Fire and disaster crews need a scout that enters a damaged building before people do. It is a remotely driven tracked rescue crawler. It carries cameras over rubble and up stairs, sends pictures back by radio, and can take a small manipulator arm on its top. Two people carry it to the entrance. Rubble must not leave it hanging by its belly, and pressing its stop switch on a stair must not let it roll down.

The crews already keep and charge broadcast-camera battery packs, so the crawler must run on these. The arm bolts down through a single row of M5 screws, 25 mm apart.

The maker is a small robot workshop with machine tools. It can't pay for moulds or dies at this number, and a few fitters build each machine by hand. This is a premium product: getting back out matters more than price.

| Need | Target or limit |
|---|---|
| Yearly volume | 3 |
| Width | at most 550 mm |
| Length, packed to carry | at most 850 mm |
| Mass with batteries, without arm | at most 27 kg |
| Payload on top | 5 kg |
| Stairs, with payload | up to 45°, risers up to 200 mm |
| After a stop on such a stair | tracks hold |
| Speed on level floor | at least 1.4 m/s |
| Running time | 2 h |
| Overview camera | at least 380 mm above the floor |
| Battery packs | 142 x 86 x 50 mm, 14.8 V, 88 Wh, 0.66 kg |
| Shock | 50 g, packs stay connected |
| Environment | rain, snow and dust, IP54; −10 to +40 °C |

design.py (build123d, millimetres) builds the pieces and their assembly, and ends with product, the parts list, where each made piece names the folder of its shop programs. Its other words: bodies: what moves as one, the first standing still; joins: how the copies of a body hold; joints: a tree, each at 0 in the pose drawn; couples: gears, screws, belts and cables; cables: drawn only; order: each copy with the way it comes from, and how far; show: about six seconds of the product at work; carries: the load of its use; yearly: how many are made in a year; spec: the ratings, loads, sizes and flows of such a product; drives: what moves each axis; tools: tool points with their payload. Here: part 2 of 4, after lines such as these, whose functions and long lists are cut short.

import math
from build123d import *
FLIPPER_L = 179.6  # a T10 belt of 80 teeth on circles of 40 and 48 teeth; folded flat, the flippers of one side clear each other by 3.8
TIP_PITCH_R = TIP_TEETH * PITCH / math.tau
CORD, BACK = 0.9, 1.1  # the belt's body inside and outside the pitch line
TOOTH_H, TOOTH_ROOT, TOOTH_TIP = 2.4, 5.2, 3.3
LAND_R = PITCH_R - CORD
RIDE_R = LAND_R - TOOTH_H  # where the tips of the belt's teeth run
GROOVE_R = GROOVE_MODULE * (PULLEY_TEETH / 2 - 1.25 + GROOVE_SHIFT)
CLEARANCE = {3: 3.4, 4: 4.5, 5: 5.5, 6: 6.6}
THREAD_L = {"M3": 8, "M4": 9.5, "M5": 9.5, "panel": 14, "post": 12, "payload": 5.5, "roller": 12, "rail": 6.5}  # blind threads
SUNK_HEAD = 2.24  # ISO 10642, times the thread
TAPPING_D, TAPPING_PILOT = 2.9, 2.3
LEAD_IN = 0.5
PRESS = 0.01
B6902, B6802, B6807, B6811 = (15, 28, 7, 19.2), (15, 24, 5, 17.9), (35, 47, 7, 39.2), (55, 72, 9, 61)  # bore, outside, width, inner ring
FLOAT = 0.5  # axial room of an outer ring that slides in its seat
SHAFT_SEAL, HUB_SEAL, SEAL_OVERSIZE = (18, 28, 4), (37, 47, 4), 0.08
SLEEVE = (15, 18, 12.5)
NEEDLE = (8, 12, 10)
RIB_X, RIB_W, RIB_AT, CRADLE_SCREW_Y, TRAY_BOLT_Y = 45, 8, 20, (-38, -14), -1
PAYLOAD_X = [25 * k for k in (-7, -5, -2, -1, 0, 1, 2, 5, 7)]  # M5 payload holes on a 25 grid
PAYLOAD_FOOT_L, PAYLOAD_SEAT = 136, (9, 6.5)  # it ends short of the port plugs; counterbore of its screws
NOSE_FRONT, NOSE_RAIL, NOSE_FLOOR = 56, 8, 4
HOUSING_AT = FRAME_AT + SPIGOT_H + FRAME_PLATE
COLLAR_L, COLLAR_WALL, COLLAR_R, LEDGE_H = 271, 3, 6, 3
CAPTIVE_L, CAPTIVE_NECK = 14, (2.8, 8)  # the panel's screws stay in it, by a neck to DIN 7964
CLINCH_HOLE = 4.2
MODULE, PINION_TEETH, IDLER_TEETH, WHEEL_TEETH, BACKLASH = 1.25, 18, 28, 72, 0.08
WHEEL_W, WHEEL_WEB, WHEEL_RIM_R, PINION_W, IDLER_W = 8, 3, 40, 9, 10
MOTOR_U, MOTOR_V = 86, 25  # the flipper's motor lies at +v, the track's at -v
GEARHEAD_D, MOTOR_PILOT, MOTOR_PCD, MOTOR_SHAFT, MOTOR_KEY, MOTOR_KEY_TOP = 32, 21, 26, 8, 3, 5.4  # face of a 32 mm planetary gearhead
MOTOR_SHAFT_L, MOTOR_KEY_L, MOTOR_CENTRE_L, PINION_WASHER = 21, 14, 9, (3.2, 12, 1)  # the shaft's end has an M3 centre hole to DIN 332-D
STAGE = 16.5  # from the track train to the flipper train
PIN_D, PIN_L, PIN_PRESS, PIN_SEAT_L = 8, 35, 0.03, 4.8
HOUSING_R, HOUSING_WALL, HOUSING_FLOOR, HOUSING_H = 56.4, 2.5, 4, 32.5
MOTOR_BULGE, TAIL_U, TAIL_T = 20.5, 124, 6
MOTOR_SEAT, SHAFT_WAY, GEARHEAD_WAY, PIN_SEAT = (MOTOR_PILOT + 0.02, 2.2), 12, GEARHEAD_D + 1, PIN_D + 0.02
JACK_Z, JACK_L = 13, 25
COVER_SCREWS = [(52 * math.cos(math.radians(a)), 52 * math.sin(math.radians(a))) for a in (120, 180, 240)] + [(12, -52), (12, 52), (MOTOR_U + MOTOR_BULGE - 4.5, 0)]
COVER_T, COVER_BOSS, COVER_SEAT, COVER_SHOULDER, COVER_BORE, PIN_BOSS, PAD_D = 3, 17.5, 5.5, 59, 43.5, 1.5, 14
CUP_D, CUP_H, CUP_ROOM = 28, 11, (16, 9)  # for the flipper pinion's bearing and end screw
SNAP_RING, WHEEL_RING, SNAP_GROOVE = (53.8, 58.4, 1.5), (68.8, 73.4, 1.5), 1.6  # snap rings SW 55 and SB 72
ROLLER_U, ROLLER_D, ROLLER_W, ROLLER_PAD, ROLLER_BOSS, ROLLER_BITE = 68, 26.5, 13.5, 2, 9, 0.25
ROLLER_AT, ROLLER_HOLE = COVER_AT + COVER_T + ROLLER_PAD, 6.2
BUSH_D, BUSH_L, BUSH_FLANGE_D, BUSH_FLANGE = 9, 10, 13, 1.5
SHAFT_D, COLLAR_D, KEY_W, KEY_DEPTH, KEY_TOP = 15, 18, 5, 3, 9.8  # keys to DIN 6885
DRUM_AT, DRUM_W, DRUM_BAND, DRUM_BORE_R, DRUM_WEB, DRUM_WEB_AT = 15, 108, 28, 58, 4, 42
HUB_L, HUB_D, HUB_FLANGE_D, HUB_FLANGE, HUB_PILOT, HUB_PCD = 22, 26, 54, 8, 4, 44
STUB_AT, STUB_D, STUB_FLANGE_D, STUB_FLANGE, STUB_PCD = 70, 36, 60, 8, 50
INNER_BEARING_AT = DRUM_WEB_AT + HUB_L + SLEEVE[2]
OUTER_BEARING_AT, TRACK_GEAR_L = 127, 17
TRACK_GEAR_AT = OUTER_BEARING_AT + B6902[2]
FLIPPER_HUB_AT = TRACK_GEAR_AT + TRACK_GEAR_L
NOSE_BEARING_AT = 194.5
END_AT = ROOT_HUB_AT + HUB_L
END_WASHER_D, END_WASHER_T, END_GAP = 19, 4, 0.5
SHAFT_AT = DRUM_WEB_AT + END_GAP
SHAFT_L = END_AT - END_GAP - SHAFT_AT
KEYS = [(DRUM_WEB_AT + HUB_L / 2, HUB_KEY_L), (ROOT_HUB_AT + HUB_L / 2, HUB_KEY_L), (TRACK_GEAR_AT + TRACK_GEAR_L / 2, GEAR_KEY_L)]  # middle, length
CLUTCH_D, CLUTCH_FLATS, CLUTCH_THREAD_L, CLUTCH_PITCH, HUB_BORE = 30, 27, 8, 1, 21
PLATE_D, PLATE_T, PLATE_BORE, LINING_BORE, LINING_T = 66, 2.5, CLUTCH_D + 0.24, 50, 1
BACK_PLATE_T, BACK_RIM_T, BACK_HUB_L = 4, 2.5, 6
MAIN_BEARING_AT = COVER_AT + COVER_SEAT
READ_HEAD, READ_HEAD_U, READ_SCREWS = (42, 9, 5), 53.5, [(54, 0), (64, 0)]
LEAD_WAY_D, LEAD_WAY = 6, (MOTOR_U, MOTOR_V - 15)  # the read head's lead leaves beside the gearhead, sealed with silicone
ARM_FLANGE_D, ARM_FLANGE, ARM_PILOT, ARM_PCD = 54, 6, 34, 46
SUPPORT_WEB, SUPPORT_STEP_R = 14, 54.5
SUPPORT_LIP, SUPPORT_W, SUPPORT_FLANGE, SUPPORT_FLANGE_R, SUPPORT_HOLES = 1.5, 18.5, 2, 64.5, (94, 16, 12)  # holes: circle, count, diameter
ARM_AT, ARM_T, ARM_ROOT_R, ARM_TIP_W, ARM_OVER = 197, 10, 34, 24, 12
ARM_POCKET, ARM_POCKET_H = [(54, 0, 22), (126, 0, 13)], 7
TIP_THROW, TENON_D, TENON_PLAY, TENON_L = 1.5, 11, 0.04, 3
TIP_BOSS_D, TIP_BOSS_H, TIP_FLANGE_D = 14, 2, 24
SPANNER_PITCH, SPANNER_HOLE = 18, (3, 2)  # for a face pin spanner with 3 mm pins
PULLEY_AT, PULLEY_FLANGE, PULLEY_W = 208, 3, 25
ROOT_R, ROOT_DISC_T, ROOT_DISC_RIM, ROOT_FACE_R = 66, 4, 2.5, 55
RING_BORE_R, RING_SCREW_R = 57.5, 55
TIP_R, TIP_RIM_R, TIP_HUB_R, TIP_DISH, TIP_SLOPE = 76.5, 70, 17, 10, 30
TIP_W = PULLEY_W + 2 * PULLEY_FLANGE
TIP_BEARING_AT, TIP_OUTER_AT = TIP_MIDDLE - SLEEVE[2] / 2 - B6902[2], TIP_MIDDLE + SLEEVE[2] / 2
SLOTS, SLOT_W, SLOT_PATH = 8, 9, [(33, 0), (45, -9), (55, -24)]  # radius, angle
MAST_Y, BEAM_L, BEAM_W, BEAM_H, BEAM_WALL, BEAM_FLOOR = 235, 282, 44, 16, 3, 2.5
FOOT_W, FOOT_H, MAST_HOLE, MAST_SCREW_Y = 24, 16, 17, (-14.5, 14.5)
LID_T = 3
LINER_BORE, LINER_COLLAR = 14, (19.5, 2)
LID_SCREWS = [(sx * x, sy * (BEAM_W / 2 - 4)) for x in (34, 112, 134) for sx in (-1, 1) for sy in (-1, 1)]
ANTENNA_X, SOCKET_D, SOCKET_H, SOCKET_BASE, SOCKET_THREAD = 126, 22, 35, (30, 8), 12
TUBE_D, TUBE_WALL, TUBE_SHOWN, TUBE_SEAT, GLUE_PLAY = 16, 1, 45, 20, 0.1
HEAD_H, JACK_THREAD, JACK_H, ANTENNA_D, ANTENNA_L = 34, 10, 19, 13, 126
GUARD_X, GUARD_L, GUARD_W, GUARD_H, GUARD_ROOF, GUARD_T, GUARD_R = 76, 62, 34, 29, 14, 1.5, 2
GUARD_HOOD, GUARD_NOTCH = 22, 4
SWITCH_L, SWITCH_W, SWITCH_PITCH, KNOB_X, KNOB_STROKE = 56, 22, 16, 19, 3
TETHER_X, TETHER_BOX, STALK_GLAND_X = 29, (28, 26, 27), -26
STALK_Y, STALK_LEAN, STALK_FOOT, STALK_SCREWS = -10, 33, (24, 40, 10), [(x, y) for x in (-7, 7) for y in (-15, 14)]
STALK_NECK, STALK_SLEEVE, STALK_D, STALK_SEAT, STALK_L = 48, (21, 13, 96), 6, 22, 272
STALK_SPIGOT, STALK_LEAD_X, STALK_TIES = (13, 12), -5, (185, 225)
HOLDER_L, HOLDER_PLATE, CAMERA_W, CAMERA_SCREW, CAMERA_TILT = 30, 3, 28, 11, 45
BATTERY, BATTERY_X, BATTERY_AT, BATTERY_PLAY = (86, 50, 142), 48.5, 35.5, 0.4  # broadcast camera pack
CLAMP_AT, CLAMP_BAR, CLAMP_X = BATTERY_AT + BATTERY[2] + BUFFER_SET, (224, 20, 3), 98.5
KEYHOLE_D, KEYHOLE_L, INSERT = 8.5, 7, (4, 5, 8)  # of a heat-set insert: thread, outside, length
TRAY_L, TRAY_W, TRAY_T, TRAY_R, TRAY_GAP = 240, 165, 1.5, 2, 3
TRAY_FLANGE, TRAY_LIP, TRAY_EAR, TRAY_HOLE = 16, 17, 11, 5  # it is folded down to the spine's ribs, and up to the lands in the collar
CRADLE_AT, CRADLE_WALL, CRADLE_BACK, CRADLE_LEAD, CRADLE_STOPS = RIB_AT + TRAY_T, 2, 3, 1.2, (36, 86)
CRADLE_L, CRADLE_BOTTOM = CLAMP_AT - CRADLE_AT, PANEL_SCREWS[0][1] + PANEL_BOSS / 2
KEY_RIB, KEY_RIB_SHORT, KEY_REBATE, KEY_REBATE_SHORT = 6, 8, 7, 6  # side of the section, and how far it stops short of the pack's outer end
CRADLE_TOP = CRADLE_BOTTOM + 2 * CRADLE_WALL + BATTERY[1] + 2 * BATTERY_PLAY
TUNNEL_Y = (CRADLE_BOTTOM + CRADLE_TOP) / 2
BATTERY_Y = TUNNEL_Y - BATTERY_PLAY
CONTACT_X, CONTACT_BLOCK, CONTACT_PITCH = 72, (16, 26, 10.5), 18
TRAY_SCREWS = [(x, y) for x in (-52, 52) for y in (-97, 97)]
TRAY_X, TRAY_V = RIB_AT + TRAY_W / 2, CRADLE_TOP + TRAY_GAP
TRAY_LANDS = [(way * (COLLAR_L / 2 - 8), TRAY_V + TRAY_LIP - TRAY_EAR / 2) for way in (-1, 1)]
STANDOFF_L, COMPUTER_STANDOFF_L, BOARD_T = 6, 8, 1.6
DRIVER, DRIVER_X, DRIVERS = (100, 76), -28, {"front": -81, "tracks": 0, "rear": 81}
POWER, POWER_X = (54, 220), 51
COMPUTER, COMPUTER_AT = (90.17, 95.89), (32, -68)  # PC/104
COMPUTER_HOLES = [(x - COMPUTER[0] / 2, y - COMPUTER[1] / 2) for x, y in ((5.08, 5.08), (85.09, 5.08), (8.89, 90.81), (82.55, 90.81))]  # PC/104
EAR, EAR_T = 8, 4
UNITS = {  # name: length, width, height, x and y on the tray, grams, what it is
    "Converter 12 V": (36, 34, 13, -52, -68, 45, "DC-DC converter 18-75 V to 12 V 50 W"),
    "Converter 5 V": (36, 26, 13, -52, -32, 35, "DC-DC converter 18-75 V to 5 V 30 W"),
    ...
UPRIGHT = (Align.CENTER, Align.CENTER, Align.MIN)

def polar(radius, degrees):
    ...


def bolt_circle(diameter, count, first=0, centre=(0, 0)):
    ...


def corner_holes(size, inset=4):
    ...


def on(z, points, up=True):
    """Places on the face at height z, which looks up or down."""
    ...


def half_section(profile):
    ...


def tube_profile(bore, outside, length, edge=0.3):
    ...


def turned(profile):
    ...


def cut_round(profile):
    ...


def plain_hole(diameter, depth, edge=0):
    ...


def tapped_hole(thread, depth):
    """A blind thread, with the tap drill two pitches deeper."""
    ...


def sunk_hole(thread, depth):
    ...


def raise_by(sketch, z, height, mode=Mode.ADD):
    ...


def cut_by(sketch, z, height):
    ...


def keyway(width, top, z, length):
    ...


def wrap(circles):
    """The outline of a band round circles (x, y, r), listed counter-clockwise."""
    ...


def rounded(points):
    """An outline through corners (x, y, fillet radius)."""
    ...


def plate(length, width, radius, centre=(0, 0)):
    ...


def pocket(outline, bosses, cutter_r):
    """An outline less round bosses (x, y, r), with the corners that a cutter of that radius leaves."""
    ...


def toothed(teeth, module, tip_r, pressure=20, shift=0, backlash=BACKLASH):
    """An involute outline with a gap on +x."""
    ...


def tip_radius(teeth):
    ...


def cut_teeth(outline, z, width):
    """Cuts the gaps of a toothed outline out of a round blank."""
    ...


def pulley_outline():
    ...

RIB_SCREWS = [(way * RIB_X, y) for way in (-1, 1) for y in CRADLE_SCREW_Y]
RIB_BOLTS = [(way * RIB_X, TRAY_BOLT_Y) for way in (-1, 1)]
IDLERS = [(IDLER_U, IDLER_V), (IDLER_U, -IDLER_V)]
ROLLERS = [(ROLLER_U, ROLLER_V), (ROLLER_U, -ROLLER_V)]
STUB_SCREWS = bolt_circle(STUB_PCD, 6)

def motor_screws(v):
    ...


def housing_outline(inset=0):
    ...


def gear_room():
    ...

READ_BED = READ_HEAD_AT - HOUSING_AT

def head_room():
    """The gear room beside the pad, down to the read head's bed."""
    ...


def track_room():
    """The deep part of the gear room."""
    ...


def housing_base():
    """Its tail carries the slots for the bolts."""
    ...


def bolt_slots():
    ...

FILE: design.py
def make_gear_housing():
    with BuildPart() as housing:
        raise_by(housing_outline(), 0, HOUSING_H)
        raise_by(housing_base(), 0, TAIL_T)
        cut_by(track_room(), HOUSING_FLOOR, HOUSING_H)
        cut_by(head_room(), READ_BED, HOUSING_H)
        cut_by(gear_room(), HOUSING_FLOOR + STAGE, HOUSING_H)
        with on(0, [(0, 0)], up=False):
            plain_hole(STUB_D, HOUSING_FLOOR, LEAD_IN)
        with on(HOUSING_FLOOR, STUB_SCREWS):
            sunk_hole(4, HOUSING_FLOOR)
        with on(0, [(MOTOR_U, MOTOR_V)], up=False):
            plain_hole(GEARHEAD_WAY, STAGE, LEAD_IN)
        for v, seat in ((-MOTOR_V, 0), (MOTOR_V, STAGE)):
            with on(seat, [(MOTOR_U, v)], up=False):
                plain_hole(*MOTOR_SEAT)
                plain_hole(SHAFT_WAY, HOUSING_FLOOR)
            with on(seat + HOUSING_FLOOR, motor_screws(v)):
                sunk_hole(3, HOUSING_FLOOR)
        for idler, floor in zip(IDLERS, (HOUSING_FLOOR + STAGE, HOUSING_FLOOR)):
            with on(floor, [idler]):
                plain_hole(PIN_D - PIN_PRESS, floor, 0.3)
        with on(HOUSING_FLOOR + STAGE, [LEAD_WAY]):
            plain_hole(LEAD_WAY_D, HOUSING_FLOOR + STAGE)
        for z, points in ((READ_BED, READ_SCREWS), (HOUSING_H, COVER_SCREWS)):
            with on(z, points):
                tapped_hole(3, THREAD_L["M3"])
        with on(HOUSING_H, ROLLERS):
            tapped_hole(6, THREAD_L["roller"])
        cut_by(bolt_slots(), 0, TAIL_T)
        with Locations(Location((MOTOR_U + MOTOR_BULGE, 0, JACK_Z), (0, 90, 0))):
            tapped_hole(5, THREAD_L["M5"])
    return housing.part


HUB_SEAT, CUP_SEAT = (B6807[1] + PRESS, COVER_BOSS - COVER_SEAT + FLOAT), (B6802[1] + PRESS, B6802[2] + FLOAT)  # diameter, depth


def make_gear_cover():
    """It lies metal to metal on the housing, in anaerobic sealant, and the idler pins dowel it.

    The hub's and the pinion's bearings float in it, so that only the axle shaft locates the hub, and only the gearhead the pinion.
    """
    seat_r, groove = (B6811[0] + PRESS) / 2, COVER_SEAT + B6811[2]
    boss = [(0, 0), (COVER_SHOULDER / 2, 0), (COVER_SHOULDER / 2, COVER_SEAT), (seat_r, COVER_SEAT), (seat_r, groove), (SNAP_RING[0] / 2, groove), (SNAP_RING[0] / 2, groove + SNAP_GROOVE),
            (seat_r, groove + SNAP_GROOVE), (seat_r, COVER_BOSS, LEAD_IN), (0, COVER_BOSS)]
    with BuildPart() as cover:
        raise_by(housing_outline(), 0, COVER_T)
        revolve(half_section(boss), Axis.Z)
        with on(COVER_T, ROLLERS + IDLERS):
            Cylinder(PAD_D / 2, ROLLER_PAD, align=UPRIGHT)
        with on(0, IDLERS, up=False):
            Cylinder(PAD_D / 2, PIN_BOSS, align=UPRIGHT)
        with on(0, [(MOTOR_U, MOTOR_V)]):
            Cylinder(CUP_D / 2, CUP_H, align=UPRIGHT)
        with on(0, [(MOTOR_U, MOTOR_V)], up=False):
            plain_hole(*CUP_SEAT, LEAD_IN)
            plain_hole(*CUP_ROOM)
        with on(COVER_BOSS, [(0, 0)]):
            plain_hole(*HUB_SEAT, LEAD_IN)
            plain_hole(COVER_BORE, COVER_BOSS)
        with on(-PIN_BOSS, IDLERS, up=False):
            plain_hole(PIN_SEAT, PIN_SEAT_L, 0.3)
        with on(COVER_T, COVER_SCREWS):
            sunk_hole(3, COVER_T)
        with on(COVER_T + ROLLER_PAD, ROLLERS):
            plain_hole(ROLLER_HOLE, COVER_T + ROLLER_PAD)
    return cover.part


def make_blanking_plate():
    """Closes the track motor's seat in the front corners."""
    with BuildPart() as blank:
        Cylinder(GEARHEAD_D / 2 + 1, HOUSING_FLOOR, align=UPRIGHT)
        with on(HOUSING_FLOOR, bolt_circle(MOTOR_PCD, 4, 45)):
            plain_hole(3, HOUSING_FLOOR)
    return blank.part


STUB_FACE = HOUSING_AT - STUB_AT
STUB_L = STUB_FACE + HOUSING_FLOOR
SEAT_R, NECK_R = (B6902[1] - PRESS) / 2, B6902[1] / 2 - 2
STUB_PROFILE = [(SEAT_R, 0, LEAD_IN), (STUB_D / 2 - 1, 0, LEAD_IN), (STUB_D / 2 - 1, STUB_FACE - STUB_FLANGE, 2), (STUB_FLANGE_D / 2, STUB_FACE - STUB_FLANGE, LEAD_IN),
                (STUB_FLANGE_D / 2, STUB_FACE, LEAD_IN), (STUB_D / 2 - 0.015, STUB_FACE), (STUB_D / 2 - 0.015, STUB_L - 0.2, LEAD_IN), (SEAT_R, STUB_L - 0.2, LEAD_IN),
                (SEAT_R, OUTER_BEARING_AT - STUB_AT), (NECK_R, OUTER_BEARING_AT - STUB_AT), (NECK_R, INNER_BEARING_AT + B6902[2] - STUB_AT), (SEAT_R, INNER_BEARING_AT + B6902[2] - STUB_AT)]


def make_stub_tube():
    """Its flange is bedded in anaerobic sealant."""
    with BuildPart() as stub:
        revolve(half_section(STUB_PROFILE), Axis.Z)
        with on(STUB_FACE, STUB_SCREWS):
            plain_hole(4, STUB_FLANGE)
    return stub.part


SHAFT_COLLAR = (INNER_BEARING_AT + B6902[2] - SHAFT_AT, OUTER_BEARING_AT - SHAFT_AT)
END_THREAD_L = 13
SHAFT_PROFILE = [(0, 0), (SHAFT_D / 2, 0, LEAD_IN), (SHAFT_D / 2, SHAFT_COLLAR[0]), (COLLAR_D / 2, SHAFT_COLLAR[0], 0.3), (COLLAR_D / 2, SHAFT_COLLAR[1], 0.3),
                 (SHAFT_D / 2, SHAFT_COLLAR[1]), (SHAFT_D / 2, SHAFT_L, LEAD_IN), (0, SHAFT_L)]


def key_outline(length):
    with BuildSketch(Plane.YZ) as sketch:
        SlotOverall(length, KEY_W, rotation=90)
    return sketch.sketch


KEY_SEATS = [(Pos(SHAFT_D / 2 - KEY_DEPTH, 0, middle - SHAFT_AT), length) for middle, length in KEYS]


def make_axle_shaft():
    with BuildPart() as shaft:
        revolve(half_section(SHAFT_PROFILE), Axis.Z)
        for seat, length in KEY_SEATS:
            extrude(seat * key_outline(length), amount=KEY_W, dir=(1, 0, 0), mode=Mode.SUBTRACT)
        for z in (0, SHAFT_L):
            with on(z, [(0, 0)], up=z > 0):
                tapped_hole(5, END_THREAD_L)
    return shaft.part


SLIP_D = SHAFT_D + 0.03
BEARING_SPACER_PROFILE = tube_profile(SHAFT_D + 0.2, COLLAR_D, NOSE_BEARING_AT - FLIPPER_HUB_AT - B6802[2])
AXLE_SPACER_PROFILE = tube_profile(SHAFT_D + 0.2, COLLAR_D, TRACK_GEAR_L)
IDLER_SPACER_PROFILE = tube_profile(PIN_D + 0.2, NEEDLE[1] + 2, STAGE)
END_WASHER_PROFILE = [(CLEARANCE[5] / 2, 0), (END_WASHER_D / 2, 0, 0.3), (END_WASHER_D / 2, END_WASHER_T, LEAD_IN), (CLEARANCE[5] / 2, END_WASHER_T, (SUNK_HEAD * 5 - CLEARANCE[5]) / 2)]
ROLLER_BORE_R, ROLLER_RECESS_R, ROLLER_FLOAT = BUSH_D / 2 + 0.05, BUSH_FLANGE_D / 2 + 0.3, 0.4
ROLLER_PROFILE = [(ROLLER_BORE_R, 0, 0.3), (ROLLER_D / 2, 0, 1), (ROLLER_D / 2, ROLLER_W, 1), (ROLLER_RECESS_R, ROLLER_W), (ROLLER_RECESS_R, BUSH_L - ROLLER_FLOAT), (ROLLER_BORE_R, BUSH_L - ROLLER_FLOAT)]
ROLLER_BUSH_PROFILE = [(ROLLER_HOLE / 2, 0), (BUSH_D / 2, 0, 0.3), (BUSH_D / 2, BUSH_L), (BUSH_FLANGE_D / 2, BUSH_L), (BUSH_FLANGE_D / 2, BUSH_L + BUSH_FLANGE, 0.3), (ROLLER_HOLE / 2, BUSH_L + BUSH_FLANGE)]


def make_bearing_spacer():
    return turned(BEARING_SPACER_PROFILE)


def make_axle_spacer():
    return turned(AXLE_SPACER_PROFILE)


def make_idler_spacer():
    return turned(IDLER_SPACER_PROFILE)


def make_end_washer():
    return turned(END_WASHER_PROFILE)


def make_roller():
    return turned(ROLLER_PROFILE)


def make_roller_bush():
    return turned(ROLLER_BUSH_PROFILE)


HUB_SCREWS, WEB_SCREWS = bolt_circle(HUB_PCD, 4, 45), bolt_circle(HUB_PCD, 4)
WEB_HOLES, WEB_HOLE = bolt_circle(82, 8, 22.5), 24
PULLEY_HUB_PROFILE = [(SLIP_D / 2, 0, 0.3), (HUB_D / 2, 0, LEAD_IN), (HUB_D / 2, HUB_L - HUB_PILOT - HUB_FLANGE, 1), (HUB_FLANGE_D / 2, HUB_L - HUB_PILOT - HUB_FLANGE, LEAD_IN),
                      (HUB_FLANGE_D / 2, HUB_L - HUB_PILOT, LEAD_IN), (HUB_D / 2 - 0.015, HUB_L - HUB_PILOT), (HUB_D / 2 - 0.015, HUB_L, LEAD_IN), (SLIP_D / 2, HUB_L, 0.3)]


def make_pulley_hub():
    with BuildPart() as hub:
        revolve(half_section(PULLEY_HUB_PROFILE), Axis.Z)
        keyway(KEY_W, KEY_TOP, 0, HUB_L)
        with on(HUB_L - HUB_PILOT, HUB_SCREWS + WEB_SCREWS):
            plain_hole(4, HUB_FLANGE)
    return hub.part


DRUM_WEB_Z, DRUM_WAIST_R = DRUM_WEB_AT - DRUM_AT, GROOVE_R - 0.2
DRUM_PROFILE = [(DRUM_BORE_R, 0, LEAD_IN), (LAND_R, 0, LEAD_IN), (LAND_R, DRUM_BAND), (DRUM_WAIST_R, DRUM_BAND + 7), (DRUM_WAIST_R, DRUM_W - DRUM_BAND - 7), (LAND_R, DRUM_W - DRUM_BAND),
                (LAND_R, DRUM_W, LEAD_IN), (DRUM_BORE_R, DRUM_W, LEAD_IN), (DRUM_BORE_R, DRUM_WEB_Z + DRUM_WEB, 2), (HUB_D / 2, DRUM_WEB_Z + DRUM_WEB, LEAD_IN),
                (HUB_D / 2, DRUM_WEB_Z), (DRUM_BORE_R, DRUM_WEB_Z, 2)]


def make_drum():
    with BuildPart() as drum:
        revolve(half_section(DRUM_PROFILE), Axis.Z)
        cut_teeth(pulley_outline(), 0, DRUM_W)
        with on(DRUM_WEB_Z + DRUM_WEB, HUB_SCREWS):
            plain_hole(CLEARANCE[4], DRUM_WEB)
        with on(DRUM_WEB_Z + DRUM_WEB, WEB_HOLES):
            plain_hole(WEB_HOLE, DRUM_WEB)
    return drum.part


PINION_BORE = MOTOR_SHAFT + 0.03  # it slides on over the key, and an end screw holds it; so it comes off by hand, and bares the motor's screws
PINION_Z, PINION_R, JOURNAL_D = HOUSING_FLOOR + 0.5, tip_radius(PINION_TEETH), B6802[0] + PRESS
PINION_L, PINION_COLLAR = MOTOR_SHAFT_L + END_GAP - PINION_Z, HOUSING_H - STAGE - PINION_Z
PINION_PROFILE = [(PINION_BORE / 2, 0, 0.3), (PINION_R, 0, 0.3), (PINION_R, PINION_W, 0.3), (B6802[3] / 2, PINION_W), (B6802[3] / 2, PINION_COLLAR, 0.3), (JOURNAL_D / 2, PINION_COLLAR),
                  (JOURNAL_D / 2, PINION_L, LEAD_IN), (PINION_BORE / 2, PINION_L, 0.3)]
IDLER_PROFILE = tube_profile(NEEDLE[1] - PRESS, 2 * tip_radius(IDLER_TEETH), IDLER_W)


def gear_outline(teeth):
    return toothed(teeth, MODULE, tip_radius(teeth))


def make_pinion():
    """In a flipper's train its journal runs in the cover, whose bearing takes 430 N of the 760 N on its teeth."""
    with BuildPart() as pinion:
        revolve(half_section(PINION_PROFILE), Axis.Z)
        cut_teeth(gear_outline(PINION_TEETH), 0, PINION_W)
        keyway(MOTOR_KEY, MOTOR_KEY_TOP, 0, PINION_L)
    return pinion.part


def make_idler():
    with BuildPart() as idler:
        revolve(half_section(IDLER_PROFILE), Axis.Z)
        cut_teeth(gear_outline(IDLER_TEETH), 0, IDLER_W)
    return idler.part


WHEEL_R, WHEEL_HOLES, WHEEL_HOLE = tip_radius(WHEEL_TEETH), bolt_circle(54, 6, 30), 18
TRACK_RIM_Z = HOUSING_AT + HOUSING_FLOOR + 1 - TRACK_GEAR_AT
TRACK_GEAR_PROFILE = [(SLIP_D / 2, 0, 0.3), (COLLAR_D / 2, 0), (COLLAR_D / 2, 1), (HUB_D / 2 - 1, 1, LEAD_IN), (HUB_D / 2 - 1, TRACK_RIM_Z), (WHEEL_R, TRACK_RIM_Z, 0.3),
                      (WHEEL_R, TRACK_RIM_Z + WHEEL_W, 0.3), (WHEEL_RIM_R, TRACK_RIM_Z + WHEEL_W), (WHEEL_RIM_R, TRACK_GEAR_L), (SLIP_D / 2, TRACK_GEAR_L, 0.3)]


def make_track_gear():
    with BuildPart() as gear:
        revolve(half_section(TRACK_GEAR_PROFILE), Axis.Z)
        cut_teeth(gear_outline(WHEEL_TEETH), TRACK_RIM_Z, WHEEL_W)
        web = TRACK_RIM_Z + WHEEL_WEB
        recess = rounded([(COLLAR_D / 2, web, 0.5), (WHEEL_RIM_R, web, 0.5), (WHEEL_RIM_R, TRACK_GEAR_L, 0), (COLLAR_D / 2, TRACK_GEAR_L, 0)])
        revolve(Plane.XZ * recess, Axis.Z, mode=Mode.SUBTRACT)
        with on(web, WHEEL_HOLES):
            plain_hole(WHEEL_HOLE, WHEEL_WEB)
        keyway(KEY_W, KEY_TOP, 0, TRACK_GEAR_L)
    return gear.part


RECESS = (WHEEL_W - WHEEL_WEB) / 2
FLIPPER_GEAR_PROFILE = [(CLUTCH_D / 2 + 0.025, RECESS, 0.3), (WHEEL_RIM_R, RECESS, LEAD_IN), (WHEEL_RIM_R, 0), (WHEEL_R, 0, 0.3), (WHEEL_R, WHEEL_W, 0.3), (WHEEL_RIM_R, WHEEL_W),
                        (WHEEL_RIM_R, RECESS + WHEEL_WEB, LEAD_IN), (CLUTCH_D / 2 + 0.025, RECESS + WHEEL_WEB, 0.3)]


def make_flipper_gear():
    """It has no key: the clutch grips its web, and runs in the gears' grease.

    The spring's 5.8 kN x 2 faces x 29.2 mm x friction 0.1 give 34 Nm. The nut is set on the bench to slip at that; its range, 3.8 to 8.3 kN, covers frictions from 0.07 to 0.15.
    """
    with BuildPart() as gear:
        revolve(half_section(FLIPPER_GEAR_PROFILE), Axis.Z)
        cut_teeth(gear_outline(WHEEL_TEETH), 0, WHEEL_W)
    return gear.part


ARM_SCREWS = bolt_circle(ARM_PCD, 6, 30)
SEAT_Z, ARM_Z = MAIN_BEARING_AT - FLIPPER_HUB_AT, ARM_AT - FLIPPER_HUB_AT
FLATS_L = SEAT_Z - BACK_HUB_L + 0.5
FLIPPER_HUB_PROFILE = [((B6802[1] - PRESS) / 2, 0, 0.3), (CLUTCH_D / 2, 0, 0.7), (CLUTCH_D / 2, SEAT_Z + 0.3), ((B6807[0] + PRESS) / 2, SEAT_Z + 0.3, LEAD_IN), ((B6807[0] + PRESS) / 2, SEAT_Z + B6807[2]),
                       (HUB_SEAL[0] / 2, SEAT_Z + B6807[2], 0.3), (HUB_SEAL[0] / 2, ARM_Z - ARM_FLANGE), (ARM_FLANGE_D / 2, ARM_Z - ARM_FLANGE, LEAD_IN), (ARM_FLANGE_D / 2, ARM_Z, LEAD_IN),
                       (ARM_PILOT / 2 - 0.015, ARM_Z), (ARM_PILOT / 2 - 0.015, ARM_Z + ARM_T, LEAD_IN), (SEAT_R, ARM_Z + ARM_T, LEAD_IN), (SEAT_R, NOSE_BEARING_AT - FLIPPER_HUB_AT),
                       (HUB_BORE / 2, NOSE_BEARING_AT - FLIPPER_HUB_AT), (HUB_BORE / 2, B6802[2]), ((B6802[1] - PRESS) / 2, B6802[2])]


def make_flipper_hub():
    with BuildPart() as hub:
        revolve(half_section(FLIPPER_HUB_PROFILE), Axis.Z)
        with PolarLocations(CLUTCH_FLATS / 2 + 2, 4):
            Box(4, CLUTCH_D, FLATS_L, align=UPRIGHT, mode=Mode.SUBTRACT)
        with on(ARM_Z, ARM_SCREWS):
            plain_hole(4, ARM_FLANGE)
    return hub.part


def clutch_bore():
    """It fits over the hub's four flats."""
    with BuildSketch() as bore:
        Circle(PLATE_BORE / 2)
        Rectangle(CLUTCH_FLATS + 0.2, CLUTCH_FLATS + 0.2, mode=Mode.INTERSECT)
        fillet(bore.vertices(), 2.6)
    return bore.sketch


def make_pressure_plate():
    """The spring's edge stands 3 inside its rim, over the middle of the lining."""
    with BuildPart() as disc:
        Cylinder(PLATE_D / 2, PLATE_T, align=UPRIGHT)
        cut_by(clutch_bore(), 0, PLATE_T)
    return disc.part


BACK_PLATE_L, BACK_BORE_R = BACK_PLATE_T + BACK_HUB_L, PLATE_BORE / 2 + 0.08
BACK_PLATE_PROFILE = [(0, 0), (PLATE_D / 2, 0, 0.3), (PLATE_D / 2, BACK_RIM_T), (LINING_BORE / 2, BACK_PLATE_T), (B6807[3] / 2, BACK_PLATE_T, 1), (B6807[3] / 2, BACK_PLATE_L, 0.3),
                      (BACK_BORE_R, BACK_PLATE_L, 0.3), (BACK_BORE_R, BACK_PLATE_T), (0, BACK_PLATE_T)]


def make_back_plate():
    """Its hub bears on the hub bearing's inner ring, and keeps it flat under the spring."""
    with BuildPart() as disc:
        revolve(half_section(BACK_PLATE_PROFILE), Axis.Z)
        cut_by(clutch_bore(), 0, BACK_PLATE_T)
    return disc.part


SUPPORT_SEAT_R = B6811[1] / 2 - 0.04
SUPPORT_PROFILE = [(B6811[1] / 2 - 2, 0), (SUPPORT_STEP_R, 0, LEAD_IN), (SUPPORT_STEP_R, ROLLER_PAD), (RIDE_R, ROLLER_PAD, 1), (RIDE_R, SUPPORT_W - SUPPORT_FLANGE),
                   (SUPPORT_FLANGE_R, SUPPORT_W - SUPPORT_FLANGE, LEAD_IN), (SUPPORT_FLANGE_R, SUPPORT_W, LEAD_IN), (RIDE_R - 4, SUPPORT_W), (RIDE_R - 4, SUPPORT_WEB, 2),
                   (SUPPORT_SEAT_R, SUPPORT_WEB, LEAD_IN), (SUPPORT_SEAT_R, SUPPORT_LIP), (B6811[1] / 2 - 2, SUPPORT_LIP)]
SUPPORT_GROOVE_Z = SUPPORT_LIP + B6811[2]


def make_support_wheel():
    """Carries the main belt's outer edge, and its flange keeps the belt on."""
    circle, count, diameter = SUPPORT_HOLES
    with BuildPart() as wheel:
        revolve(half_section(SUPPORT_PROFILE), Axis.Z)
        with on(SUPPORT_GROOVE_Z + SNAP_GROOVE, [(0, 0)]):
            plain_hole(WHEEL_RING[1], SNAP_GROOVE)
        with on(SUPPORT_W, bolt_circle(circle, count)):
            plain_hole(diameter, SUPPORT_W)
    return wheel.part


# ---------------------------------------------------------------- Flippers
def arm_outline():
    corner_u, corner_v = FLIPPER_L + ARM_OVER - 4, ARM_TIP_W / 2 - 4
    return wrap([(0, 0, ARM_ROOT_R), (corner_u, -corner_v, 4), (corner_u, corner_v, 4)])


TENON = (FLIPPER_L, TIP_THROW)


def make_arm():
    with BuildPart() as arm:
        raise_by(arm_outline(), 0, ARM_T)
        cut_by(wrap(ARM_POCKET), ARM_T - ARM_POCKET_H, ARM_POCKET_H)
        with on(0, [(0, 0)], up=False):
            plain_hole(ARM_PILOT, ARM_T, LEAD_IN)
        with on(ARM_T, ARM_SCREWS):
            sunk_hole(4, ARM_T)
        with on(0, [TENON], up=False):
            Cylinder(TIP_BOSS_D / 2, TIP_BOSS_H, align=UPRIGHT)
        with on(ARM_T, [TENON]):
            plain_hole(TENON_D, TENON_L, 0.3)
            plain_hole(6, ARM_T + TIP_BOSS_H)
    return arm.part


RING_SCREWS = bolt_circle(2 * RING_SCREW_R, 4)


def ring_room():
    return pocket(Face(Wire.make_circle(RING_BORE_R)), [(x, y, 4) for x, y in RING_SCREWS], 5.5)


def make_root_ring():
    with BuildPart() as ring:
        raise_by(pulley_outline(), 0, PULLEY_W)
        cut_by(ring_room(), 0, PULLEY_W - HUB_PILOT)
        with on(PULLEY_W - HUB_PILOT, [(0, 0)], up=False):
            plain_hole(HUB_D, HUB_PILOT, LEAD_IN)
        with on(PULLEY_W, HUB_SCREWS):
            plain_hole(CLEARANCE[4], HUB_PILOT)
        with on(PULLEY_W, WEB_SCREWS):
            sunk_hole(4, HUB_PILOT)
        with on(PULLEY_W, WEB_HOLES):
            plain_hole(WEB_HOLE, HUB_PILOT)
        with on(0, RING_SCREWS, up=False):
            tapped_hole(3, THREAD_L["M3"])
    return ring.part


ROOT_FLANGE_BORE, ROOT_DISC_BORE, RIM_CHAMFER = HUB_FLANGE_D + 6, END_WASHER_D + 0.5, 1
ROOT_FLANGE_PROFILE = [(ROOT_FLANGE_BORE / 2, 0), (ROOT_R, 0, LEAD_IN), (ROOT_R, PULLEY_FLANGE, RIM_CHAMFER), (ROOT_FLANGE_BORE / 2, PULLEY_FLANGE)]
ROOT_DISC_PROFILE = [(ROOT_DISC_BORE / 2, 0), (ROOT_R, 0, RIM_CHAMFER), (ROOT_R, ROOT_DISC_RIM, LEAD_IN), (ROOT_FACE_R + ROOT_DISC_T - ROOT_DISC_RIM, ROOT_DISC_RIM), (ROOT_FACE_R, ROOT_DISC_T), (ROOT_DISC_BORE / 2, ROOT_DISC_T, LEAD_IN)]


def make_root_flange():
    with BuildPart() as flange:
        revolve(half_section(ROOT_FLANGE_PROFILE), Axis.Z)
        with on(0, RING_SCREWS, up=False):
            sunk_hole(3, PULLEY_FLANGE)
    return flange.part


def make_root_disc():
    with BuildPart() as disc:
        revolve(half_section(ROOT_DISC_PROFILE), Axis.Z)
        with on(ROOT_DISC_T, HUB_SCREWS):
            sunk_hole(4, ROOT_DISC_T)
    return disc.part


TREAD_R, TIP_SEAT_R = TIP_PITCH_R - CORD - TOOTH_H, B6902[1] / 2 - 0.045
TIP_SEAT_Z = TIP_BEARING_AT + B6902[2] - PULLEY_AT

TIP_PROFILE = [(TIP_SEAT_R, 0, LEAD_IN), (TIP_R, 0, 1), (TIP_R, PULLEY_FLANGE), (TREAD_R, PULLEY_FLANGE), (TREAD_R, TIP_W - PULLEY_FLANGE), (TIP_R, TIP_W - PULLEY_FLANGE), (TIP_R, TIP_W, 1),
               (TIP_SEAT_R, TIP_W, LEAD_IN), (TIP_SEAT_R, TIP_SEAT_Z + SLEEVE[2]), (NECK_R, TIP_SEAT_Z + SLEEVE[2]), (NECK_R, TIP_SEAT_Z), (TIP_SEAT_R, TIP_SEAT_Z)]


DISH_PROFILE = [(TIP_HUB_R, 0), (TIP_HUB_R + TIP_DISH, -TIP_DISH), (TIP_RIM_R - TIP_DISH / math.tan(math.radians(TIP_SLOPE)), -TIP_DISH), (TIP_RIM_R, 0)]


def tip_slot():
    with BuildSketch() as sketch:
        SlotArc(Edge.make_three_point_arc(*(polar(*point) for point in SLOT_PATH)), SLOT_W)
    return sketch.sketch


def make_tip_pulley():
    with BuildPart() as pulley:
        revolve(half_section(TIP_PROFILE), Axis.Z)
        for z in (0, TIP_W):
            with on(z, [(0, 0)], up=z > 0):
                cut_round(DISH_PROFILE)
        with BuildSketch():
            with PolarLocations(0, SLOTS):
                add(tip_slot())
        extrude(amount=TIP_W, mode=Mode.SUBTRACT)
    return pulley.part


TIP_AXLE_AT = ARM_AT + ARM_T - TENON_L + 0.2
TENON_Z, TIP_FLANGE_Z, TIP_AXLE_L = ARM_AT + ARM_T + END_GAP - TIP_AXLE_AT, TIP_OUTER_AT + B6902[2] - TIP_AXLE_AT, END_AT + END_WASHER_T - TIP_AXLE_AT
TIP_JOURNAL_R, ECCENTRIC, SPANNER_HOLES = SHAFT_D / 2 - 0.01, (0, TIP_THROW), bolt_circle(SPANNER_PITCH, 2)
TIP_AXLE_PROFILE = [(0, TENON_Z), (TIP_JOURNAL_R, TENON_Z, 0.3), (TIP_JOURNAL_R, TIP_FLANGE_Z), (COLLAR_D / 2, TIP_FLANGE_Z), (COLLAR_D / 2, TIP_FLANGE_Z + END_GAP),
                    (TIP_FLANGE_D / 2, TIP_FLANGE_Z + END_GAP, 0.3), (TIP_FLANGE_D / 2, TIP_AXLE_L, LEAD_IN), (0, TIP_AXLE_L)]
TIP_COLLAR_PROFILE = tube_profile(SHAFT_D + 0.1, END_WASHER_D, TIP_BEARING_AT - ARM_AT - ARM_T, 0.2)


def make_tip_axle():
    """An eccentric: a pin spanner in its flange turns it to tension the belt, and holds it while the screw is tightened beside it.

    The screw's 7 kN clamp flange, bearings, sleeve and collar to the arm. A blow of 1 kN turns it with 1.5 Nm, and the flange holds 8 Nm.
    """
    with BuildPart() as axle:
        revolve(half_section(TIP_AXLE_PROFILE), Axis.Z)
        with on(0, [ECCENTRIC]):
            Cylinder((TENON_D - TENON_PLAY) / 2, TENON_Z, align=UPRIGHT)
        chamfer(axle.edges().group_by(Axis.Z)[0], 0.3)
        with on(TIP_AXLE_L, [ECCENTRIC]):
            sunk_hole(6, TIP_AXLE_L)
        with on(TIP_AXLE_L, SPANNER_HOLES):
            plain_hole(*SPANNER_HOLE)
    return axle.part


def make_tip_collar():
    return turned(TIP_COLLAR_PROFILE)


# ---------------------------------------------------------------- Batteries and boards
CONTACTS = bolt_circle(2 * CONTACT_X, 2, 0, (0, BATTERY_Y))
CONTACT_SCREWS = [point for contact in CONTACTS for point in bolt_circle(CONTACT_PITCH, 2, 90, contact)]
CLAMP_SCREWS = [(x, TUNNEL_Y) for x in (-CLAMP_X, 0, CLAMP_X)]


def make_cradle():
    """Two battery tunnels; x along the robot, y up, z out from the spine. Its mouth rests on the door's lower bosses.

    A rib in each tunnel lets a pack in only with its contacts first and on the outer side, and two stops take the clamp's push.
    """
    tunnel, seat = (BATTERY[0] + 2 * BATTERY_PLAY, BATTERY[1] + 2 * BATTERY_PLAY), BATTERY_AT - CRADLE_AT
    width, height = 2 * BATTERY_X + tunnel[0] + 2 * CRADLE_WALL, CRADLE_TOP - CRADLE_BOTTOM
    with BuildPart() as cradle:
        raise_by(plate(width, height, 2, (0, TUNNEL_Y)), 0, CRADLE_L)
        for across, along in TRAY_SCREWS:
            raise_by(plate(12, 14, 1, (along - math.copysign(1, along), TRAY_V - 7)), TRAY_X + across - CRADLE_AT - 5, 10)
        for point in CLAMP_SCREWS[::2]:
            raise_by(plate(12, 14, 2, point), CRADLE_L - 16, 16)
        for point in RIB_SCREWS:
            raise_by(plate(RIB_W, 10, 1, point), -TRAY_T, TRAY_T)
        for way in (-1, 1):
            cut_by(plate(*tunnel, 1, (way * BATTERY_X, TUNNEL_Y)), CRADLE_BACK, CRADLE_L)
        chamfer([edge for mouth in cradle.faces().sort_by(Axis.Z)[-1].inner_wires() for edge in mouth.edges()], CRADLE_LEAD)
        for way in (-1, 1):
            corner = (way * (BATTERY_X + (tunnel[0] - KEY_RIB + 1) / 2), TUNNEL_Y + way * (tunnel[1] - KEY_RIB + 1) / 2)
            raise_by(plate(KEY_RIB + 1, KEY_RIB + 1, 0.5, corner), 0, seat + BATTERY[2] - KEY_RIB_SHORT)
            for x in CRADLE_STOPS:
                raise_by(plate(CRADLE_WALL, height - CRADLE_WALL, 0.5, (way * x, TUNNEL_Y)), 0, seat)
            window = Plane.XZ * plate(tunnel[0] - 20, CRADLE_L - 36, 10, (way * BATTERY_X, CRADLE_L / 2 + 4))
            extrude(window, amount=height, both=True, mode=Mode.SUBTRACT)
            cut_by(plate(26, 36, 4, (way * 20, TUNNEL_Y)), 0, CRADLE_BACK)
        extrude(Plane.YZ * plate(BATTERY[1] - 20, CRADLE_L - 56, 10, (TUNNEL_Y, CRADLE_L / 2 + 4)), amount=width, both=True, mode=Mode.SUBTRACT)
        for points, diameter in ((RIB_SCREWS, CLEARANCE[4]), (RIB_BOLTS, 9), (CONTACT_SCREWS, CLEARANCE[3]), (CONTACTS, 8)):
            with on(CRADLE_BACK, points):
                plain_hole(diameter, CRADLE_BACK + TRAY_T)
        with on(CRADLE_L, CLAMP_SCREWS):
            plain_hole(INSERT[1], INSERT[2] + 2)
        with Locations(*[Location((along, TRAY_V, TRAY_X + across - CRADLE_AT), (-90, 0, 0)) for across, along in TRAY_SCREWS]):
            plain_hole(TAPPING_PILOT, 12)
    return cradle.part


def make_battery_clamp():
    """Holds a bay's two packs, to 50 g. With its screws slackened it slides off by its keyholes."""
    with BuildPart() as bar:
        with BuildSketch():
            RectangleRounded(*CLAMP_BAR[:2], 4)
            for x, y in CLAMP_SCREWS:
                with Locations((x + KEYHOLE_L / 2, 0)):
                    SlotCenterToCenter(KEYHOLE_L, CLEARANCE[4], mode=Mode.SUBTRACT)
                with Locations((x + KEYHOLE_L, 0)):
                    Circle(KEYHOLE_D / 2, mode=Mode.SUBTRACT)
        extrude(amount=CLAMP_BAR[2])
    return bar.part


DRIVER_SCREWS = [(DRIVER_X + x, middle + y) for middle in DRIVERS.values() for x, y in corner_holes(DRIVER)]
POWER_HOLES = corner_holes(POWER) + [(way * (POWER[0] / 2 - 4), -way * 40) for way in (-1, 1)]
POWER_SCREWS = [(POWER_X + x, y) for x, y in POWER_HOLES]
COMPUTER_SCREWS = [(COMPUTER_AT[0] + x, COMPUTER_AT[1] + y) for x, y in COMPUTER_HOLES]
UNIT_SCREWS = [(x + way * (length + EAR) / 2, y) for length, width, height, x, y, *_ in UNITS.values() for way in (-1, 1)]
CLINCHED = {1: COMPUTER_SCREWS + UNIT_SCREWS, -1: DRIVER_SCREWS + POWER_SCREWS}  # standoffs and nuts in the left and the right tray
EAR_END = COLLAR_L / 2 - COLLAR_WALL - 0.5


def tray(side):
    """Pure aluminium, bolted with heat-sink paste to the spine on one edge and to the side frame on the other; so 28 W warm it about 20 K over the hull."""
    edge, outer_r = TRAY_W / 2, TRAY_R + TRAY_T
    section = [(-edge, -TRAY_FLANGE, 0), (TRAY_T - edge, -TRAY_FLANGE, 0), (TRAY_T - edge, 0, TRAY_R), (edge, 0, outer_r),
               (edge, TRAY_LIP, 0), (edge - TRAY_T, TRAY_LIP, 0), (edge - TRAY_T, TRAY_T, TRAY_R), (-edge, TRAY_T, outer_r)]
    with BuildPart() as sheet:
        extrude(Plane.XZ * rounded([(side * x, z, radius) for x, z, radius in section]), amount=TRAY_L / 2, both=True)
        extrude(Plane.YZ.offset(side * (edge - TRAY_T / 2)) * plate(2 * EAR_END, TRAY_EAR, 2, (0, TRAY_LIP - TRAY_EAR / 2)), amount=TRAY_T / 2, both=True)
        for way, points in ((-side, RIB_BOLTS), (side, TRAY_LANDS)):
            with Locations(*[Location((way * edge, y, v - TRAY_V), (0, way * 90, 0)) for y, v in points]):
                plain_hole(TRAY_HOLE, TRAY_T)
        for points, diameter in ((TRAY_SCREWS, CLEARANCE[3]), (CLINCHED[side], CLINCH_HOLE)):
            with on(TRAY_T, points):
                plain_hole(diameter, TRAY_T)
    return sheet.part


def make_computer_tray():
    return tray(1)


def make_drive_tray():
    return tray(-1)


def bare_board(size, holes):
    with BuildPart() as board:
        raise_by(plate(*size, 3), 0, BOARD_T)
        with on(BOARD_T, holes):
            plain_hole(3.2, BOARD_T)
    return board.part


def make_driver_board():
    return bare_board(DRIVER, corner_holes(DRIVER))


def make_power_board():
    return bare_board(POWER, POWER_HOLES)


# ---------------------------------------------------------------- Mast
def beam_outline():
    return plate(BEAM_L, BEAM_W, 8)


def beam_foot():
    return plate(FOOT_W, BEAM_W - 4, 4)


def beam_trough():
    return pocket(plate(BEAM_L - 2 * BEAM_WALL, BEAM_W - 2 * BEAM_WALL, 5), [(x, y, 4) for x, y in LID_SCREWS], 3.2)


def make_mast_beam():
    """A trough for the mast's leads, on a foot that stands between the belts."""
    top = FOOT_H + BEAM_H
    with BuildPart() as beam:
        raise_by(beam_foot(), 0, FOOT_H)
        raise_by(beam_outline(), FOOT_H, BEAM_H)
        cut_by(beam_trough(), FOOT_H + BEAM_FLOOR, BEAM_H)
        with on(FOOT_H + BEAM_FLOOR, [(0, 0)]):
            plain_hole(MAST_HOLE, top, 2 * LEAD_IN)
        with on(0, [(0, 0)], up=False):
            plain_hole(*LINER_COLLAR)
        with on(FOOT_H + BEAM_FLOOR, [(0, y) for y in MAST_SCREW_Y]):
            plain_hole(CLEARANCE[4], top)
        with on(top, LID_SCREWS):
            tapped_hole(3, THREAD_L["M3"])
    return beam.part


LINER_R, LINER_COLLAR_R, LINER_STEP, LINER_L = MAST_HOLE / 2 - 0.05, LINER_COLLAR[0] / 2 - 0.15, NOSE_RAIL + LINER_COLLAR[1] - 0.1, NOSE_RAIL + FOOT_H + BEAM_FLOOR - 1
LINER_PROFILE = [(LINER_BORE / 2, 0, LEAD_IN), (LINER_R, 0, LEAD_IN), (LINER_R, NOSE_RAIL), (LINER_COLLAR_R, NOSE_RAIL), (LINER_COLLAR_R, LINER_STEP), (LINER_R, LINER_STEP),
                 (LINER_R, LINER_L, 0.3), (LINER_BORE / 2, LINER_L, 0.8)]


def make_lead_liner():
    """Keeps the mast's leads off the metal, and centres the mast on the nose."""
    return turned(LINER_PROFILE)


PAYLOAD_SCREWS, PAYLOAD_THREADS = [(0, y) for y in PAYLOAD_X[2:7]], [(0, 25 * k + 12.5) for k in range(-3, 3)]


def make_payload_foot():
    """Stands between the belts, and holds the arm's base 7 above their cleats; the arm's threads lie between its own screws."""
    with BuildPart() as foot:
        raise_by(plate(FOOT_W, PAYLOAD_FOOT_L, 4), 0, FOOT_H)
        with on(FOOT_H, PAYLOAD_SCREWS):
            plain_hole(CLEARANCE[5], FOOT_H)
            plain_hole(*PAYLOAD_SEAT)
        with on(FOOT_H, PAYLOAD_THREADS):
            tapped_hole(5, THREAD_L["M5"])
    return foot.part


SWITCH_SCREWS = [(6, -SWITCH_PITCH / 2), (6, SWITCH_PITCH / 2)]
SWITCH_LEAD_X, LEAD_HOLE = -12, 7
TETHER_SCREWS = bolt_circle(18, 2, 90, (TETHER_X, 0))


def under_switches(points):
    return [(way * (GUARD_X + x), y) for way in (-1, 1) for x, y in points]


def make_mast_lid():
    with BuildPart() as lid:
        raise_by(beam_outline(), 0, LID_T)
        with on(LID_T, LID_SCREWS):
            sunk_hole(3, LID_T)
        for points, diameter in ((bolt_circle(2 * ANTENNA_X, 2) + [(STALK_GLAND_X, 0)], SOCKET_THREAD + 0.3), (under_switches(SWITCH_SCREWS) + TETHER_SCREWS + STALK_SCREWS, CLEARANCE[3]),
                                 (under_switches([(SWITCH_LEAD_X, 0)]) + [(TETHER_X, 0)], LEAD_HOLE)):
            with on(LID_T, points):
                plain_hole(diameter, LID_T)
    return lid.part


GUARD_HOLES = [([(way * x, y) for way in (-1, 1) for x, y in SWITCH_SCREWS], CLEARANCE[3]), (bolt_circle(2 * SWITCH_LEAD_X, 2), LEAD_HOLE)]


def make_switch_guard():
    back, outer_r = GUARD_W / 2, GUARD_R + GUARD_T
    section = rounded([(-back, 0, 0), (back, 0, outer_r), (back, GUARD_H, outer_r), (back - GUARD_ROOF, GUARD_H, 0), (back - GUARD_ROOF, GUARD_H - GUARD_T, 0),
                       (back - GUARD_T, GUARD_H - GUARD_T, GUARD_R), (back - GUARD_T, GUARD_T, GUARD_R), (-back, GUARD_T, 0)])
    with BuildPart() as guard:
        extrude(Plane.YZ * section, amount=GUARD_L / 2, both=True)
        with Locations(*[(way * GUARD_L / 2, back, 0) for way in (-1, 1)]):
            Box(GUARD_L - GUARD_HOOD, 2 * GUARD_NOTCH, GUARD_H, align=UPRIGHT, mode=Mode.SUBTRACT)
            with Locations((0, 0, GUARD_H / 2)):
                Box(GUARD_L - GUARD_HOOD, 2 * GUARD_ROOF, GUARD_H, align=UPRIGHT, mode=Mode.SUBTRACT)
        for points, diameter in GUARD_HOLES:
            with on(GUARD_T, points):
                plain_hole(diameter, GUARD_T)
    return guard.part


TUBE_SEAT_R, SOCKET_STUD, RELIEF_R, RELIEF_W = (TUBE_D + GLUE_PLAY) / 2, LID_T + 7, SOCKET_THREAD / 2 - 0.8, 2
SOCKET_PROFILE = [(LEAD_HOLE / 2, -SOCKET_STUD, LEAD_IN), (SOCKET_THREAD / 2, -SOCKET_STUD, 0.7), (SOCKET_THREAD / 2, -RELIEF_W), (RELIEF_R, -RELIEF_W), (RELIEF_R, 0), (SOCKET_BASE[0] / 2, 0),
                  (SOCKET_BASE[0] / 2, SOCKET_BASE[1], 2), (SOCKET_D / 2, SOCKET_BASE[1]), (SOCKET_D / 2, SOCKET_H, 1), (TUBE_SEAT_R, SOCKET_H, LEAD_IN), (TUBE_SEAT_R, SOCKET_H - TUBE_SEAT), (LEAD_HOLE / 2, SOCKET_H - TUBE_SEAT)]
HEAD_PROFILE = [(TUBE_SEAT_R, 0, LEAD_IN), (SOCKET_D / 2, 0, 1), (SOCKET_D / 2, HEAD_H, 2), (JACK_THREAD / 2, HEAD_H), (JACK_THREAD / 2, TUBE_SEAT), (TUBE_SEAT_R, TUBE_SEAT)]
TUBE_L = TUBE_SHOWN + 2 * TUBE_SEAT


def make_antenna_socket():
    return turned(SOCKET_PROFILE)


def make_antenna_tube():
    with BuildPart() as tube:
        Cylinder(TUBE_D / 2, TUBE_L, align=UPRIGHT)
        Cylinder(TUBE_D / 2 - TUBE_WALL, TUBE_L, align=UPRIGHT, mode=Mode.SUBTRACT)
    return tube.part


def make_antenna_head():
    return turned(HEAD_PROFILE)


STALK_AXIS = Pos(0, STALK_Y, 0) * Rot(-STALK_LEAN, 0, 0)
STALK_BORE = STALK_D + 0.2


def make_stalk_foot():
    with BuildPart() as foot:
        with Locations(STALK_AXIS):
            Cone(STALK_FOOT[0] / 2 - 1, STALK_SLEEVE[0] / 2, STALK_NECK, align=UPRIGHT)
        split(bisect_by=Plane.XY)
        raise_by(plate(*STALK_FOOT[:2], 4, (0, -1)), 0, STALK_FOOT[2])
        chamfer(foot.faces().filter_by(Plane.XY).sort_by(Axis.Z)[0].edges(), 0.4)
        with Locations(STALK_AXIS * Pos(0, 0, STALK_NECK)):
            plain_hole(STALK_BORE, STALK_NECK - STALK_SEAT)
            plain_hole(STALK_SPIGOT[0] + 0.3, STALK_SPIGOT[1] + 0.5, LEAD_IN)
        with on(0, STALK_SCREWS, up=False):
            plain_hole(TAPPING_PILOT, 8)
    return foot.part


def make_stalk_sleeve():
    """Stiffens the rod's root; its spigot is bonded into the foot."""
    (root, tip, length), (spigot, depth) = STALK_SLEEVE, STALK_SPIGOT
    return turned([(STALK_BORE / 2, -depth, LEAD_IN), (spigot / 2, -depth, LEAD_IN), (spigot / 2, 0), (root / 2, 0), (root / 2 - 0.5, length * 0.6), (tip / 2, length, 1), (STALK_BORE / 2, length)])


def make_stalk_rod():
    with BuildPart() as rod:
        Cylinder(STALK_D / 2, STALK_L, align=UPRIGHT)
    return rod.part


CAMERA_SCREWS = bolt_circle(2 * CAMERA_SCREW, 2)
CAMERA_SEAT = Pos(0, 0, HOLDER_L) * Rot(CAMERA_TILT, 0, 0) * Pos(0, 6, 0)


def make_camera_holder():
    with BuildPart() as holder:
        revolve(half_section([(0, 0), (6, 0), (7.5, 6), (7.5, HOLDER_L + 10), (0, HOLDER_L + 10)]), Axis.Z)
        split(bisect_by=Plane(CAMERA_SEAT), keep=Keep.BOTTOM)
        extrude(CAMERA_SEAT * plate(CAMERA_W + 2, CAMERA_W, 3), amount=-HOLDER_PLATE)
        with on(0, [(0, 0)], up=False):
            plain_hole(STALK_BORE, TUBE_SEAT, LEAD_IN)
        with Locations(*[CAMERA_SEAT * Pos(x, y) for x, y in CAMERA_SCREWS]):
            plain_hole(CLEARANCE[3], HOLDER_PLATE)
        extrude(CAMERA_SEAT * plate(12, 12, 3, (-CAMERA_W / 2, -11)), amount=-HOLDER_PLATE, mode=Mode.SUBTRACT)  # the lead's way
    return holder.part


# ---------------------------------------------------------------- Bought parts
# All screws are stainless. But for those of the side panels, battery clamps and tip axles they are set with thread locker, which also seals the threads and heads that pass a wall.
# The seals' sleeves are set on their shafts with it too.
HEADS = {"ISO4762": {3: (5.5, 3), 4: (7, 4), 5: (8.5, 5)}, "ISO7380": {3: (5.7, 1.65), 4: (7.6, 2.2), 6: (10.5, 3.3)}, "TAPPING": {TAPPING_D: (5.5, 2.4)}}
SCREWS = {  # piece: standard, thread, length
    "Nose screw": ("ISO10642", 4, 16), "Sensor screw": ("ISO4762", 3, 8), "Frame screw": ("ISO4762", 5, 120), "Slide screw": ("ISO10642", 3, 8), "Panel screw": ("ISO7380", 4, CAPTIVE_L),
    "Housing bolt": ("ISO4762", 5, 14), "Stub screw": ("ISO10642", 4, 12), "Motor screw": ("ISO10642", 3, 8), "Cover screw": ("ISO10642", 3, 10), "Drum screw": ("ISO4762", 4, 12),
    "Drum end screw": ("ISO10642", 5, 16), "Root end screw": ("ISO10642", 5, 16), "Arm screw": ("ISO10642", 4, 16), "Flange screw": ("ISO10642", 3, 10),
    "Root screw": ("ISO10642", 4, 16), "Tip clamp screw": ("ISO10642", 6, 45), "Cradle screw": ("ISO4762", 4, 12), "Contact screw": ("ISO7380", 3, 8), "Rail screw": ("ISO10642", 3, 8),
    "Tray screw": ("TAPPING", TAPPING_D, 9.5), "Board screw": ("ISO4762", 3, 6), "Unit screw": ("ISO4762", 3, 8), "Read head screw": ("ISO4762", 3, 10), "Mast screw": ("ISO4762", 4, 25),
    "Lid screw": ("ISO10642", 3, 10), "Deck screw": ("ISO7380", 3, 10), "Stalk screw": ("TAPPING", TAPPING_D, 9.5), "Camera screw": ("ISO4762", 3, 8),
    "Roller screw": ("ISO7380", 6, 25), "Ring screw": ("ISO10642", 4, 12), "Resistor screw": ("ISO7380", 3, 10), "Post screw": ("ISO7380", 4, 8), "Pinion screw": ("ISO7380", 3, 8),
    "Tray bolt": ("ISO7380", 4, 8), "Clamp screw": ("ISO7380", 4, 10), "Payload screw": ("ISO4762", 5, 16),
}


def hexagon(flats, z, height, mode=Mode.ADD):
    raise_by(Face(Wire.make_polygon(bolt_circle(flats / math.cos(math.pi / 6), 6))), z, height, mode)


def screw(name):
    standard, thread, length = SCREWS[name]
    if standard == "ISO10642":
        head, top = [(thread / 2, (1 - SUNK_HEAD) * thread / 2), (SUNK_HEAD * thread / 2, 0)], 0
    else:
        across, top = HEADS[standard][thread]
        head = [(thread / 2, 0), (across / 2, 0), (across / 2, top, 0.3)] if standard == "ISO4762" else [(thread / 2, 0), (across / 2, 0), (across / 2, top / 6), (across * 0.4, top * 0.65), (across / 4, top)]
    with BuildPart() as part:
        revolve(half_section([(0, -length), (thread / 2, -length, 0.4), *head, (0, top)]), Axis.Z)
        hexagon(0.62 * thread, top - 0.45 * thread, thread, Mode.SUBTRACT)
    return part.part


def panel_screw():
    neck_d, neck_l = CAPTIVE_NECK
    with BuildPart() as part:
        add(screw("Panel screw"))
        cut_round([(neck_d / 2, 0), (neck_d / 2, -neck_l), (neck_d, -neck_l), (neck_d, 0)])
    return part.part


def nut(thread, flats, height):
    with BuildPart() as part:
        hexagon(flats, 0, height)
        Cylinder(thread / 2, height, align=UPRIGHT, mode=Mode.SUBTRACT)
    return part.part


def ring(bore, outside, width):
    return turned([(bore / 2, 0), (outside / 2, 0), (outside / 2, width), (bore / 2, width)])


def inner_ring(bearing):
    return ring(bearing[0], bearing[3], bearing[2])


def outer_ring(bearing):
    return ring(bearing[3] + 0.5, bearing[1], bearing[2])


def lip_seal(bore, outside, width):
    """Its lip points to z = 0."""
    outside += SEAL_OVERSIZE
    return turned([(bore / 2, 0.6), (bore / 2 + 0.8, 0), (bore / 2 + 1.8, 0), (bore / 2 + 1.8, width - 1.2), (outside / 2 - 1.4, width - 1.2), (outside / 2 - 1.4, 0), (outside / 2, 0, 0.3),
                   (outside / 2, width), (bore / 2 + 0.8, width), (bore / 2, 1.2)])


def key(length):
    with BuildPart() as part:
        extrude(Pos(SHAFT_D / 2 - KEY_DEPTH, 0, 0) * key_outline(length), amount=KEY_W, dir=(1, 0, 0))
    return part.part
